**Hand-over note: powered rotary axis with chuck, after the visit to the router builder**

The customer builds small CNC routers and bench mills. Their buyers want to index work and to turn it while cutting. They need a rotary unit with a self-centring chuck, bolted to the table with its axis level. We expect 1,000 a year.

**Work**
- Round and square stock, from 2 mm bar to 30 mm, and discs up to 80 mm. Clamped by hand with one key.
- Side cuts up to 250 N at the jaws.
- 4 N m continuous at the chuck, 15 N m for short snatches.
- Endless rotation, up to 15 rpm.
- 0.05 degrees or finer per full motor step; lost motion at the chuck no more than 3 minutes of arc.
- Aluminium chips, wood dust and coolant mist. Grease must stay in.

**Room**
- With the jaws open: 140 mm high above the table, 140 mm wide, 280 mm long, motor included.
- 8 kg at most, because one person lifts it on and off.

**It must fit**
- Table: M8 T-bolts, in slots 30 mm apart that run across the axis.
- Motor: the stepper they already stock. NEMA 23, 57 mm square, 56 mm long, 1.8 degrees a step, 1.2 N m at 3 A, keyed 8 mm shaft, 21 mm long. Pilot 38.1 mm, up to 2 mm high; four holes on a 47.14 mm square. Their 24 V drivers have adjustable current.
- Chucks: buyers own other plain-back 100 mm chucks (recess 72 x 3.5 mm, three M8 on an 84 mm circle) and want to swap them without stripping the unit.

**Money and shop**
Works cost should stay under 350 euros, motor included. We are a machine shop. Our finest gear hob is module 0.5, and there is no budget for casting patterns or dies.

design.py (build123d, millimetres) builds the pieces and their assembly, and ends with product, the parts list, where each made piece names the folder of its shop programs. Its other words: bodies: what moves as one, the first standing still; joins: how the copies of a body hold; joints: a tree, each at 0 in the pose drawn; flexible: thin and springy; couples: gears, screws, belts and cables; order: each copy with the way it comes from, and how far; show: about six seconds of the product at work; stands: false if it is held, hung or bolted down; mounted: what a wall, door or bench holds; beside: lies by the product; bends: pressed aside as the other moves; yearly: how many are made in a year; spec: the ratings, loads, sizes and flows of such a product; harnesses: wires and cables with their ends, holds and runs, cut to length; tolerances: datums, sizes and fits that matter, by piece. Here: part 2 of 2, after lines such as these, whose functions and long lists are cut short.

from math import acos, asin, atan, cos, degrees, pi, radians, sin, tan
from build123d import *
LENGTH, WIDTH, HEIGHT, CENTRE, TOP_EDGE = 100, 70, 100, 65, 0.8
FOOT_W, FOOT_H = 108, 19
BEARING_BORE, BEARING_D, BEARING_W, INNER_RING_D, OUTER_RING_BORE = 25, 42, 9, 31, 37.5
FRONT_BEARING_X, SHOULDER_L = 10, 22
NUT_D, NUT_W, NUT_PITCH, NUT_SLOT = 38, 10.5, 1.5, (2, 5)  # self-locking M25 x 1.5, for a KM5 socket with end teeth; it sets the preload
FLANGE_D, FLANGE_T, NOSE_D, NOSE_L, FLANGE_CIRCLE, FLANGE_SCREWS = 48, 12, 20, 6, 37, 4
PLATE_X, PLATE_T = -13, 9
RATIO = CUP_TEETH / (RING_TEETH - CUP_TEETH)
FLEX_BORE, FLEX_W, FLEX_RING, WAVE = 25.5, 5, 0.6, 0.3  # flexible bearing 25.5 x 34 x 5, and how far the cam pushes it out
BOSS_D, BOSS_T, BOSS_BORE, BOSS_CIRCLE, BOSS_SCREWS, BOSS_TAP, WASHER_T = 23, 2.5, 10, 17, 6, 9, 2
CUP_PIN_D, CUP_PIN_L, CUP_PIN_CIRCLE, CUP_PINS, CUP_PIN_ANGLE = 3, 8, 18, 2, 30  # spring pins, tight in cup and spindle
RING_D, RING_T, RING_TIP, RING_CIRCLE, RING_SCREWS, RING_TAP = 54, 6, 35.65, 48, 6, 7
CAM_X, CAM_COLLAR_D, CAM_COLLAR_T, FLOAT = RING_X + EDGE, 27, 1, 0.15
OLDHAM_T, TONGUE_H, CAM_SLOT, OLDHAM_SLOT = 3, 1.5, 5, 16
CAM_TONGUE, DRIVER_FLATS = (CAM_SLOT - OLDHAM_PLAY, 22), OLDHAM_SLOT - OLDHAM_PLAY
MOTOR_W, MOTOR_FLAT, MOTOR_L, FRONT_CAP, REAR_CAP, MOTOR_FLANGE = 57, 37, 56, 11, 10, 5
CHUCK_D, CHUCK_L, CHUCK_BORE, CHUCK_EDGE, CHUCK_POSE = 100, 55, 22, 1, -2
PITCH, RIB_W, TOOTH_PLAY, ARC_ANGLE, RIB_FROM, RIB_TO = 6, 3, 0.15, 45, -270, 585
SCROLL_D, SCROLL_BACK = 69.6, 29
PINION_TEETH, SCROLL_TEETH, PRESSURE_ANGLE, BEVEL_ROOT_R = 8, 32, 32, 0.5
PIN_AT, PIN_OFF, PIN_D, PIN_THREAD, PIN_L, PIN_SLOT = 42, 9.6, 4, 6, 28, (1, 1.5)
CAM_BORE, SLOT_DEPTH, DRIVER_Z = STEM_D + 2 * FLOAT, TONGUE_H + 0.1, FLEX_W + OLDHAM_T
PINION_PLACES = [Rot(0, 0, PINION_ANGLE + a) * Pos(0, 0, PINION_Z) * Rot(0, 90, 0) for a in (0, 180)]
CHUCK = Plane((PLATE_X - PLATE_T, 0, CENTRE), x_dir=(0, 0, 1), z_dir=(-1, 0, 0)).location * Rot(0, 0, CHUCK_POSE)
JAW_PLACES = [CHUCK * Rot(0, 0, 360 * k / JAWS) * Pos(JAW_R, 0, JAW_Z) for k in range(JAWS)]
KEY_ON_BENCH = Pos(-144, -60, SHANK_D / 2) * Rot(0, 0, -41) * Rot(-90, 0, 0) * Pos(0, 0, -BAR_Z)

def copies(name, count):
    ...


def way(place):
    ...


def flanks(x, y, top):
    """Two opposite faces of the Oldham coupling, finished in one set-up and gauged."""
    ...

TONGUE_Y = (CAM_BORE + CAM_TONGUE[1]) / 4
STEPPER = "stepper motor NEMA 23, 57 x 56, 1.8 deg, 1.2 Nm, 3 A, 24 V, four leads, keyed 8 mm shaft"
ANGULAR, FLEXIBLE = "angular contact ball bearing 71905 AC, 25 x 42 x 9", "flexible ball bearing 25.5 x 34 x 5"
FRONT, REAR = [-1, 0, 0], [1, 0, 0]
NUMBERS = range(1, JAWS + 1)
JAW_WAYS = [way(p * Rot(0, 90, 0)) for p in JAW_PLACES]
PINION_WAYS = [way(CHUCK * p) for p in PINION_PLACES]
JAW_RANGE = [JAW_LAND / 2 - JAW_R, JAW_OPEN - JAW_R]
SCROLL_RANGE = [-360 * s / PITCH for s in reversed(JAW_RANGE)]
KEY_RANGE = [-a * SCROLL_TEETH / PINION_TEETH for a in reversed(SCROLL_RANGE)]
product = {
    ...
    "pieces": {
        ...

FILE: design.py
        "Motor shaft": {"bought": STEPPER, "material": "steel", "finish": "steel", "grams": 28},
        "Bearing inner ring": {"bought": ANGULAR, "material": "steel", "finish": "steel", "grams": 16},
        "Bearing outer ring": {"bought": ANGULAR, "material": "steel", "finish": "steel", "grams": 27},
        "Flexible bearing inner": {"bought": FLEXIBLE, "material": "steel", "finish": "steel", "grams": 5},
        "Flexible bearing outer": {"bought": FLEXIBLE, "material": "steel", "finish": "steel", "grams": 3, "flexible": True},
        "Lip seal": {"bought": "radial shaft seal 30 x 42 x 7 NBR", "material": "rubber NBR", "finish": "black rubber", "grams": 8},
        "Input seal": {"bought": "radial shaft seal 8 x 14 x 4 NBR", "material": "rubber NBR", "finish": "black rubber", "grams": 1},
        "Locknut": {"bought": "self-locking bearing nut GUK M25 x 1.5, 38 x 10.5", "material": "steel", "finish": "zinc steel", "grams": 42,
                    "threads": [{"male": False, "d": BEARING_BORE, "pitch": NUT_PITCH, "from": [0, 0, 0], "to": [0, 0, NUT_W]}]},
        "Shaft key": {"bought": "parallel key DIN 6885 A 3 x 3 x 12", "material": "steel", "finish": "steel", "grams": 1},
        "Circlip": {"bought": "circlip DIN 471 14 x 1", "material": "spring steel", "finish": "blackened steel", "grams": 0.7, "flexible": True},
        "Cup pin": {"bought": "spring pin ISO 8752 3 x 8", "material": "spring steel", "finish": "blackened steel", "grams": 0.3},
        "Key spring": {"bought": "compression spring, wire 1, bore 11, length 21, 7 coils, ends closed and ground", "material": "spring steel", "finish": "steel",
                       "grams": 1.6, "flexible": True},
        "Dowel": {"bought": "ISO2338 5x16"}, "Bore O-ring": {"bought": "ORING 53x1.5", "material": "rubber NBR"},
        **{name: {"bought": size, "finish": "blackened steel"} for name, size in {
            "Spline screw": "ISO4762 M3x12", "Cup screw": "ISO4762 M4x12", "Motor screw": "ISO4762 M4x12",
            "Plate screw": "ISO4762 M6x16", "Chuck screw": "ISO4762 M8x20", "Cover screw": "ISO7380 M3x8", "Set screw": "ISO4026 M3x6"}.items()},
    },
    "bodies": {
        "frame": ["Housing-1"],
        "rotor": ["Motor shaft-1", "Shaft key-1", "Drive hub-1", "Oldham ring-1", "Wave cam-1", "Circlip-1", *copies("Set screw", 2), "Flexible bearing inner-1"],
        "spindle": ["Spindle-1", "Flexible bearing outer-1", *copies("Bearing inner ring", 2), "Locknut-1", "Flexspline-1", "Clamp washer-1",
                    *copies("Cup pin", CUP_PINS), *copies("Cup screw", BOSS_SCREWS), "Back plate-1", "Dowel-1", *copies("Plate screw", FLANGE_SCREWS), *copies("Chuck screw", 3),
                    "Chuck body-1", *copies("Retaining pin", 2), "Chuck cover-1", *copies("Cover screw", 3)],
        "scroll": ["Scroll-1"], "pinion 1": ["Pinion-1"], "pinion 2": ["Pinion-2"],
        **{f"jaw {n}": [f"Jaw {n}-1"] for n in NUMBERS},
    },
    # All screws also take thread locker, and the gear and bearings are packed with grease
    # The cup screws are class 12.9, at 4.5 Nm on degreased faces.
    "joins": [["Input seal-1", "Motor adapter-1", "press"], ["Flexible bearing inner-1", "Wave cam-1", "press"], ["Key bar-1", "Key shank-1", "press"], ["Key spring-1", "Key shank-1", "press"],
              *[[part, "Housing-1", "press"] for part in ("Lip seal-1", *copies("Bearing outer ring", 2))],
              *[[part, "Spindle-1", "press"] for part in ("Dowel-1", "Bearing inner ring-1")],
              *[[pin, part, "press"] for pin in copies("Cup pin", CUP_PINS) for part in ("Spindle-1", "Flexspline-1")]],
    "tolerances": {"Wave cam": {"features": flanks(CAM_SLOT / 2, TONGUE_Y, FLEX_W)},
                   "Oldham ring": {"features": flanks(CAM_TONGUE[0] / 2, TONGUE_Y, FLEX_W) + flanks(0, OLDHAM_SLOT / 2, DRIVER_Z)},
                   "Drive hub": {"features": flanks(0, DRIVER_FLATS / 2, DRIVER_Z)}},
    "joints": [
        {"name": "motor", "type": "hinge", "on": "frame", "moves": "rotor", "at": [CAM_X, 0, CENTRE], "axis": REAR},
        {"name": "spindle", "type": "hinge", "on": "frame", "moves": "spindle", "at": [FRONT_BEARING_X, 0, CENTRE], "axis": REAR},
        {"name": "scroll", "type": "hinge", "on": "spindle", "moves": "scroll", "at": list((CHUCK * Pos(0, 0, SCROLL_BACK)).position), "axis": FRONT, "range": SCROLL_RANGE},
        *[{"name": f"pinion {k + 1}", "type": "hinge", "on": "spindle", "moves": f"pinion {k + 1}", "axis": PINION_WAYS[k], "range": KEY_RANGE,
           "at": list((CHUCK * PINION_PLACES[k] * Pos(0, 0, PIN_AT)).position)} for k in range(2)],
        *[{"name": f"jaw {n}", "type": "slide", "on": "spindle", "moves": f"jaw {n}", "at": list(JAW_PLACES[n - 1].position),
           "axis": JAW_WAYS[n - 1], "range": JAW_RANGE} for n in NUMBERS],
    ],
    "couples": [
        {"follows": "spindle", "drive": "motor", "ratio": -1 / RATIO, "between": ["Flexspline-1", "Wave cam-1"]},
        {"follows": "scroll", "drive": "pinion 1", "ratio": -PINION_TEETH / SCROLL_TEETH, "between": ["Scroll-1", "Pinion-1"]},
        {"follows": "pinion 2", "drive": "scroll", "ratio": -SCROLL_TEETH / PINION_TEETH, "between": ["Pinion-2", "Scroll-1"]},
        *[{"follows": f"jaw {n}", "drive": "scroll", "ratio": -PITCH / 360, "between": [f"Jaw {n}-1", "Scroll-1"]} for n in NUMBERS],
    ],
    "bends": [["Flexible bearing outer-1", "Flexible bearing inner-1"]],
    "order": [
        {"group": "chuck", "steps": [
            {"put": ["Chuck body-1"]},
            *[{"put": [f"Jaw {n}-1"], "from": JAW_WAYS[n - 1], "travel": 50} for n in NUMBERS],
            {"put": ["Scroll-1"], "from": REAR, "travel": 45},
            *[{"put": [f"Pinion-{k + 1}"], "from": PINION_WAYS[k], "travel": 45} for k in range(2)],
            {"put": copies("Retaining pin", 2), "from": REAR, "travel": 35},
            {"put": ["Chuck cover-1"], "from": REAR, "travel": 35},
            {"put": copies("Cover screw", 3), "from": REAR, "travel": 20}]},
        {"group": "output", "steps": [
            {"put": ["Spindle-1"]},
            {"put": ["Dowel-1"], "from": FRONT, "travel": 20},
            {"put": ["Back plate-1"], "from": FRONT, "travel": 20},
            {"put": copies("Plate screw", FLANGE_SCREWS), "from": FRONT, "travel": 25},
            {"put": ["@chuck"], "from": FRONT, "travel": 20},
            {"put": copies("Chuck screw", 3), "from": REAR, "travel": 25}]},
        {"put": ["Housing-1"]},
        {"put": ["Bearing inner ring-1", "Bearing outer ring-1"], "from": FRONT, "travel": 25},
        {"put": ["Lip seal-1"], "from": FRONT, "travel": 15},
        {"put": ["@output"], "from": FRONT, "travel": 80},  # pressed home against a tube that backs the inner ring through the open rear bore
        {"put": ["Bearing inner ring-2", "Bearing outer ring-2"], "from": REAR, "travel": 65},  # a flat sleeve pushes both rings
        {"put": ["Locknut-1"], "from": REAR, "travel": 55},
        {"put": ["Flexspline-1"], "from": REAR, "travel": 40},
        {"put": copies("Cup pin", CUP_PINS), "from": REAR, "travel": 45},
        {"put": ["Clamp washer-1"], "from": REAR, "travel": 40},
        {"put": copies("Cup screw", BOSS_SCREWS), "from": REAR, "travel": 50},
        {"put": ["Circular spline-1"], "from": REAR, "travel": 25},
        {"put": copies("Spline screw", RING_SCREWS), "from": REAR, "travel": 30},
        {"group": "adapter", "steps": [
            {"put": ["Motor adapter-1"]}, {"put": ["Input seal-1"], "from": FRONT, "travel": 10}, {"put": ["Bore O-ring-1"], "from": FRONT, "travel": 10}]},
        {"group": "wave generator", "steps": [
            {"put": ["Wave cam-1"]},
            {"put": ["Flexible bearing inner-1", "Flexible bearing outer-1"], "from": REAR, "travel": 10},
            {"put": ["Oldham ring-1"], "from": REAR, "travel": 10},
            {"put": ["Drive hub-1"], "from": REAR, "travel": 20},
            {"put": ["Circlip-1"], "from": FRONT, "travel": 10}]},
        {"group": "drive", "steps": [
            {"put": ["Motor front cap-1", "Motor stator-1", "Motor rear cap-1", "Motor shaft-1"]},
            {"put": ["@adapter"], "from": FRONT, "travel": 25},
            {"put": ["Shaft key-1"], "from": [0, 0, 1], "travel": 35},
            {"put": ["@wave generator"], "from": FRONT, "travel": 25},
            {"put": ["Set screw-1"], "from": [0, 0, 1], "travel": 30},
            {"put": ["Set screw-2"], "from": [0, -1, 0], "travel": 30}]},
        {"put": ["@drive"], "from": REAR, "travel": 30},  # turned slowly as it goes in, so that the teeth find their mesh
        {"put": copies("Motor screw", 4), "from": REAR, "travel": 70},
        *[{"put": [f"Reverse jaw {n}-1"], "from": [0, 0, 1], "travel": 20} for n in NUMBERS],
        {"group": "key", "steps": [
            {"put": ["Key shank-1"]}, {"put": ["Key bar-1"], "from": way(KEY_ON_BENCH * Rot(0, 90, 0)), "travel": 70},
            {"put": ["Key spring-1"], "from": way(KEY_ON_BENCH), "travel": 25}]},
        {"put": ["@key"], "from": [0, 0, 1], "travel": 20},
    ],
    "show": [{"move": {"pinion 1": KEY_RANGE[1]}, "seconds": 1.5}, {"move": {"pinion 1": 0}, "seconds": 1.5},
             {"move": {"motor": 360 * RATIO}, "seconds": 4, "steady": True}],
    "harnesses": [{
        "name": "Motor leads",
        "ends": {"motor": {"on": "Motor rear cap-1", "by": "lead", "at": [LENGTH + MOTOR_L - REAR_CAP / 2, MOTOR_W / 2, CENTRE], "out": [0, 1, 0]},
                 "driver": {"by": "open", "at": [LENGTH - 20, FOOT_W, 3], "out": REAR}},
        "runs": [{"via": ["motor", 150, "driver"], "cover": "sleeve"}],
        "wires": [[net, f"motor.{k + 1}", f"driver.{k + 1}", f"AWG22 {colour}", 3]
                  for k, (net, colour) in enumerate((("A+", "red"), ("A-", "green"), ("B+", "yellow"), ("B-", "blue")))]}],
    "spec": {
        "size": [None, None, CENTRE + CHUCK_D / 2], "volts": 24, "watts": 18,
        "mates": [["Chuck body-1", "plain chuck 100"], ["Back plate-1", "back plate 100"], ["Housing-1", "NEMA 23 mount"]],
        "work": [{"drive": "motor", "by": "motor", "out": "spindle", "travel": 360 / RATIO, "newtons": 18000, "rated": 1200},
                 {"drive": "pinion 1", "by": "hand", "out": "jaw 1", "travel": JAW_RANGE[1] - JAW_RANGE[0], "newtons": 2500}],
        "loads": [{"joint": "spindle", "newton_metres": 35}, {"joint": "pinion 1", "newton_metres": 60},
                  {"on": "Chuck body-1", "newtons": 300, "way": [0, 0, -1], "at": [PLATE_X - PLATE_T - CHUCK_L, 0, CENTRE]}]},
    "stands": False,
    "mounted": ["Housing-1"],
    "beside": [*[f"Reverse jaw {n}-1" for n in NUMBERS], "Key shank-1", "Key bar-1", "Key spring-1"],
}
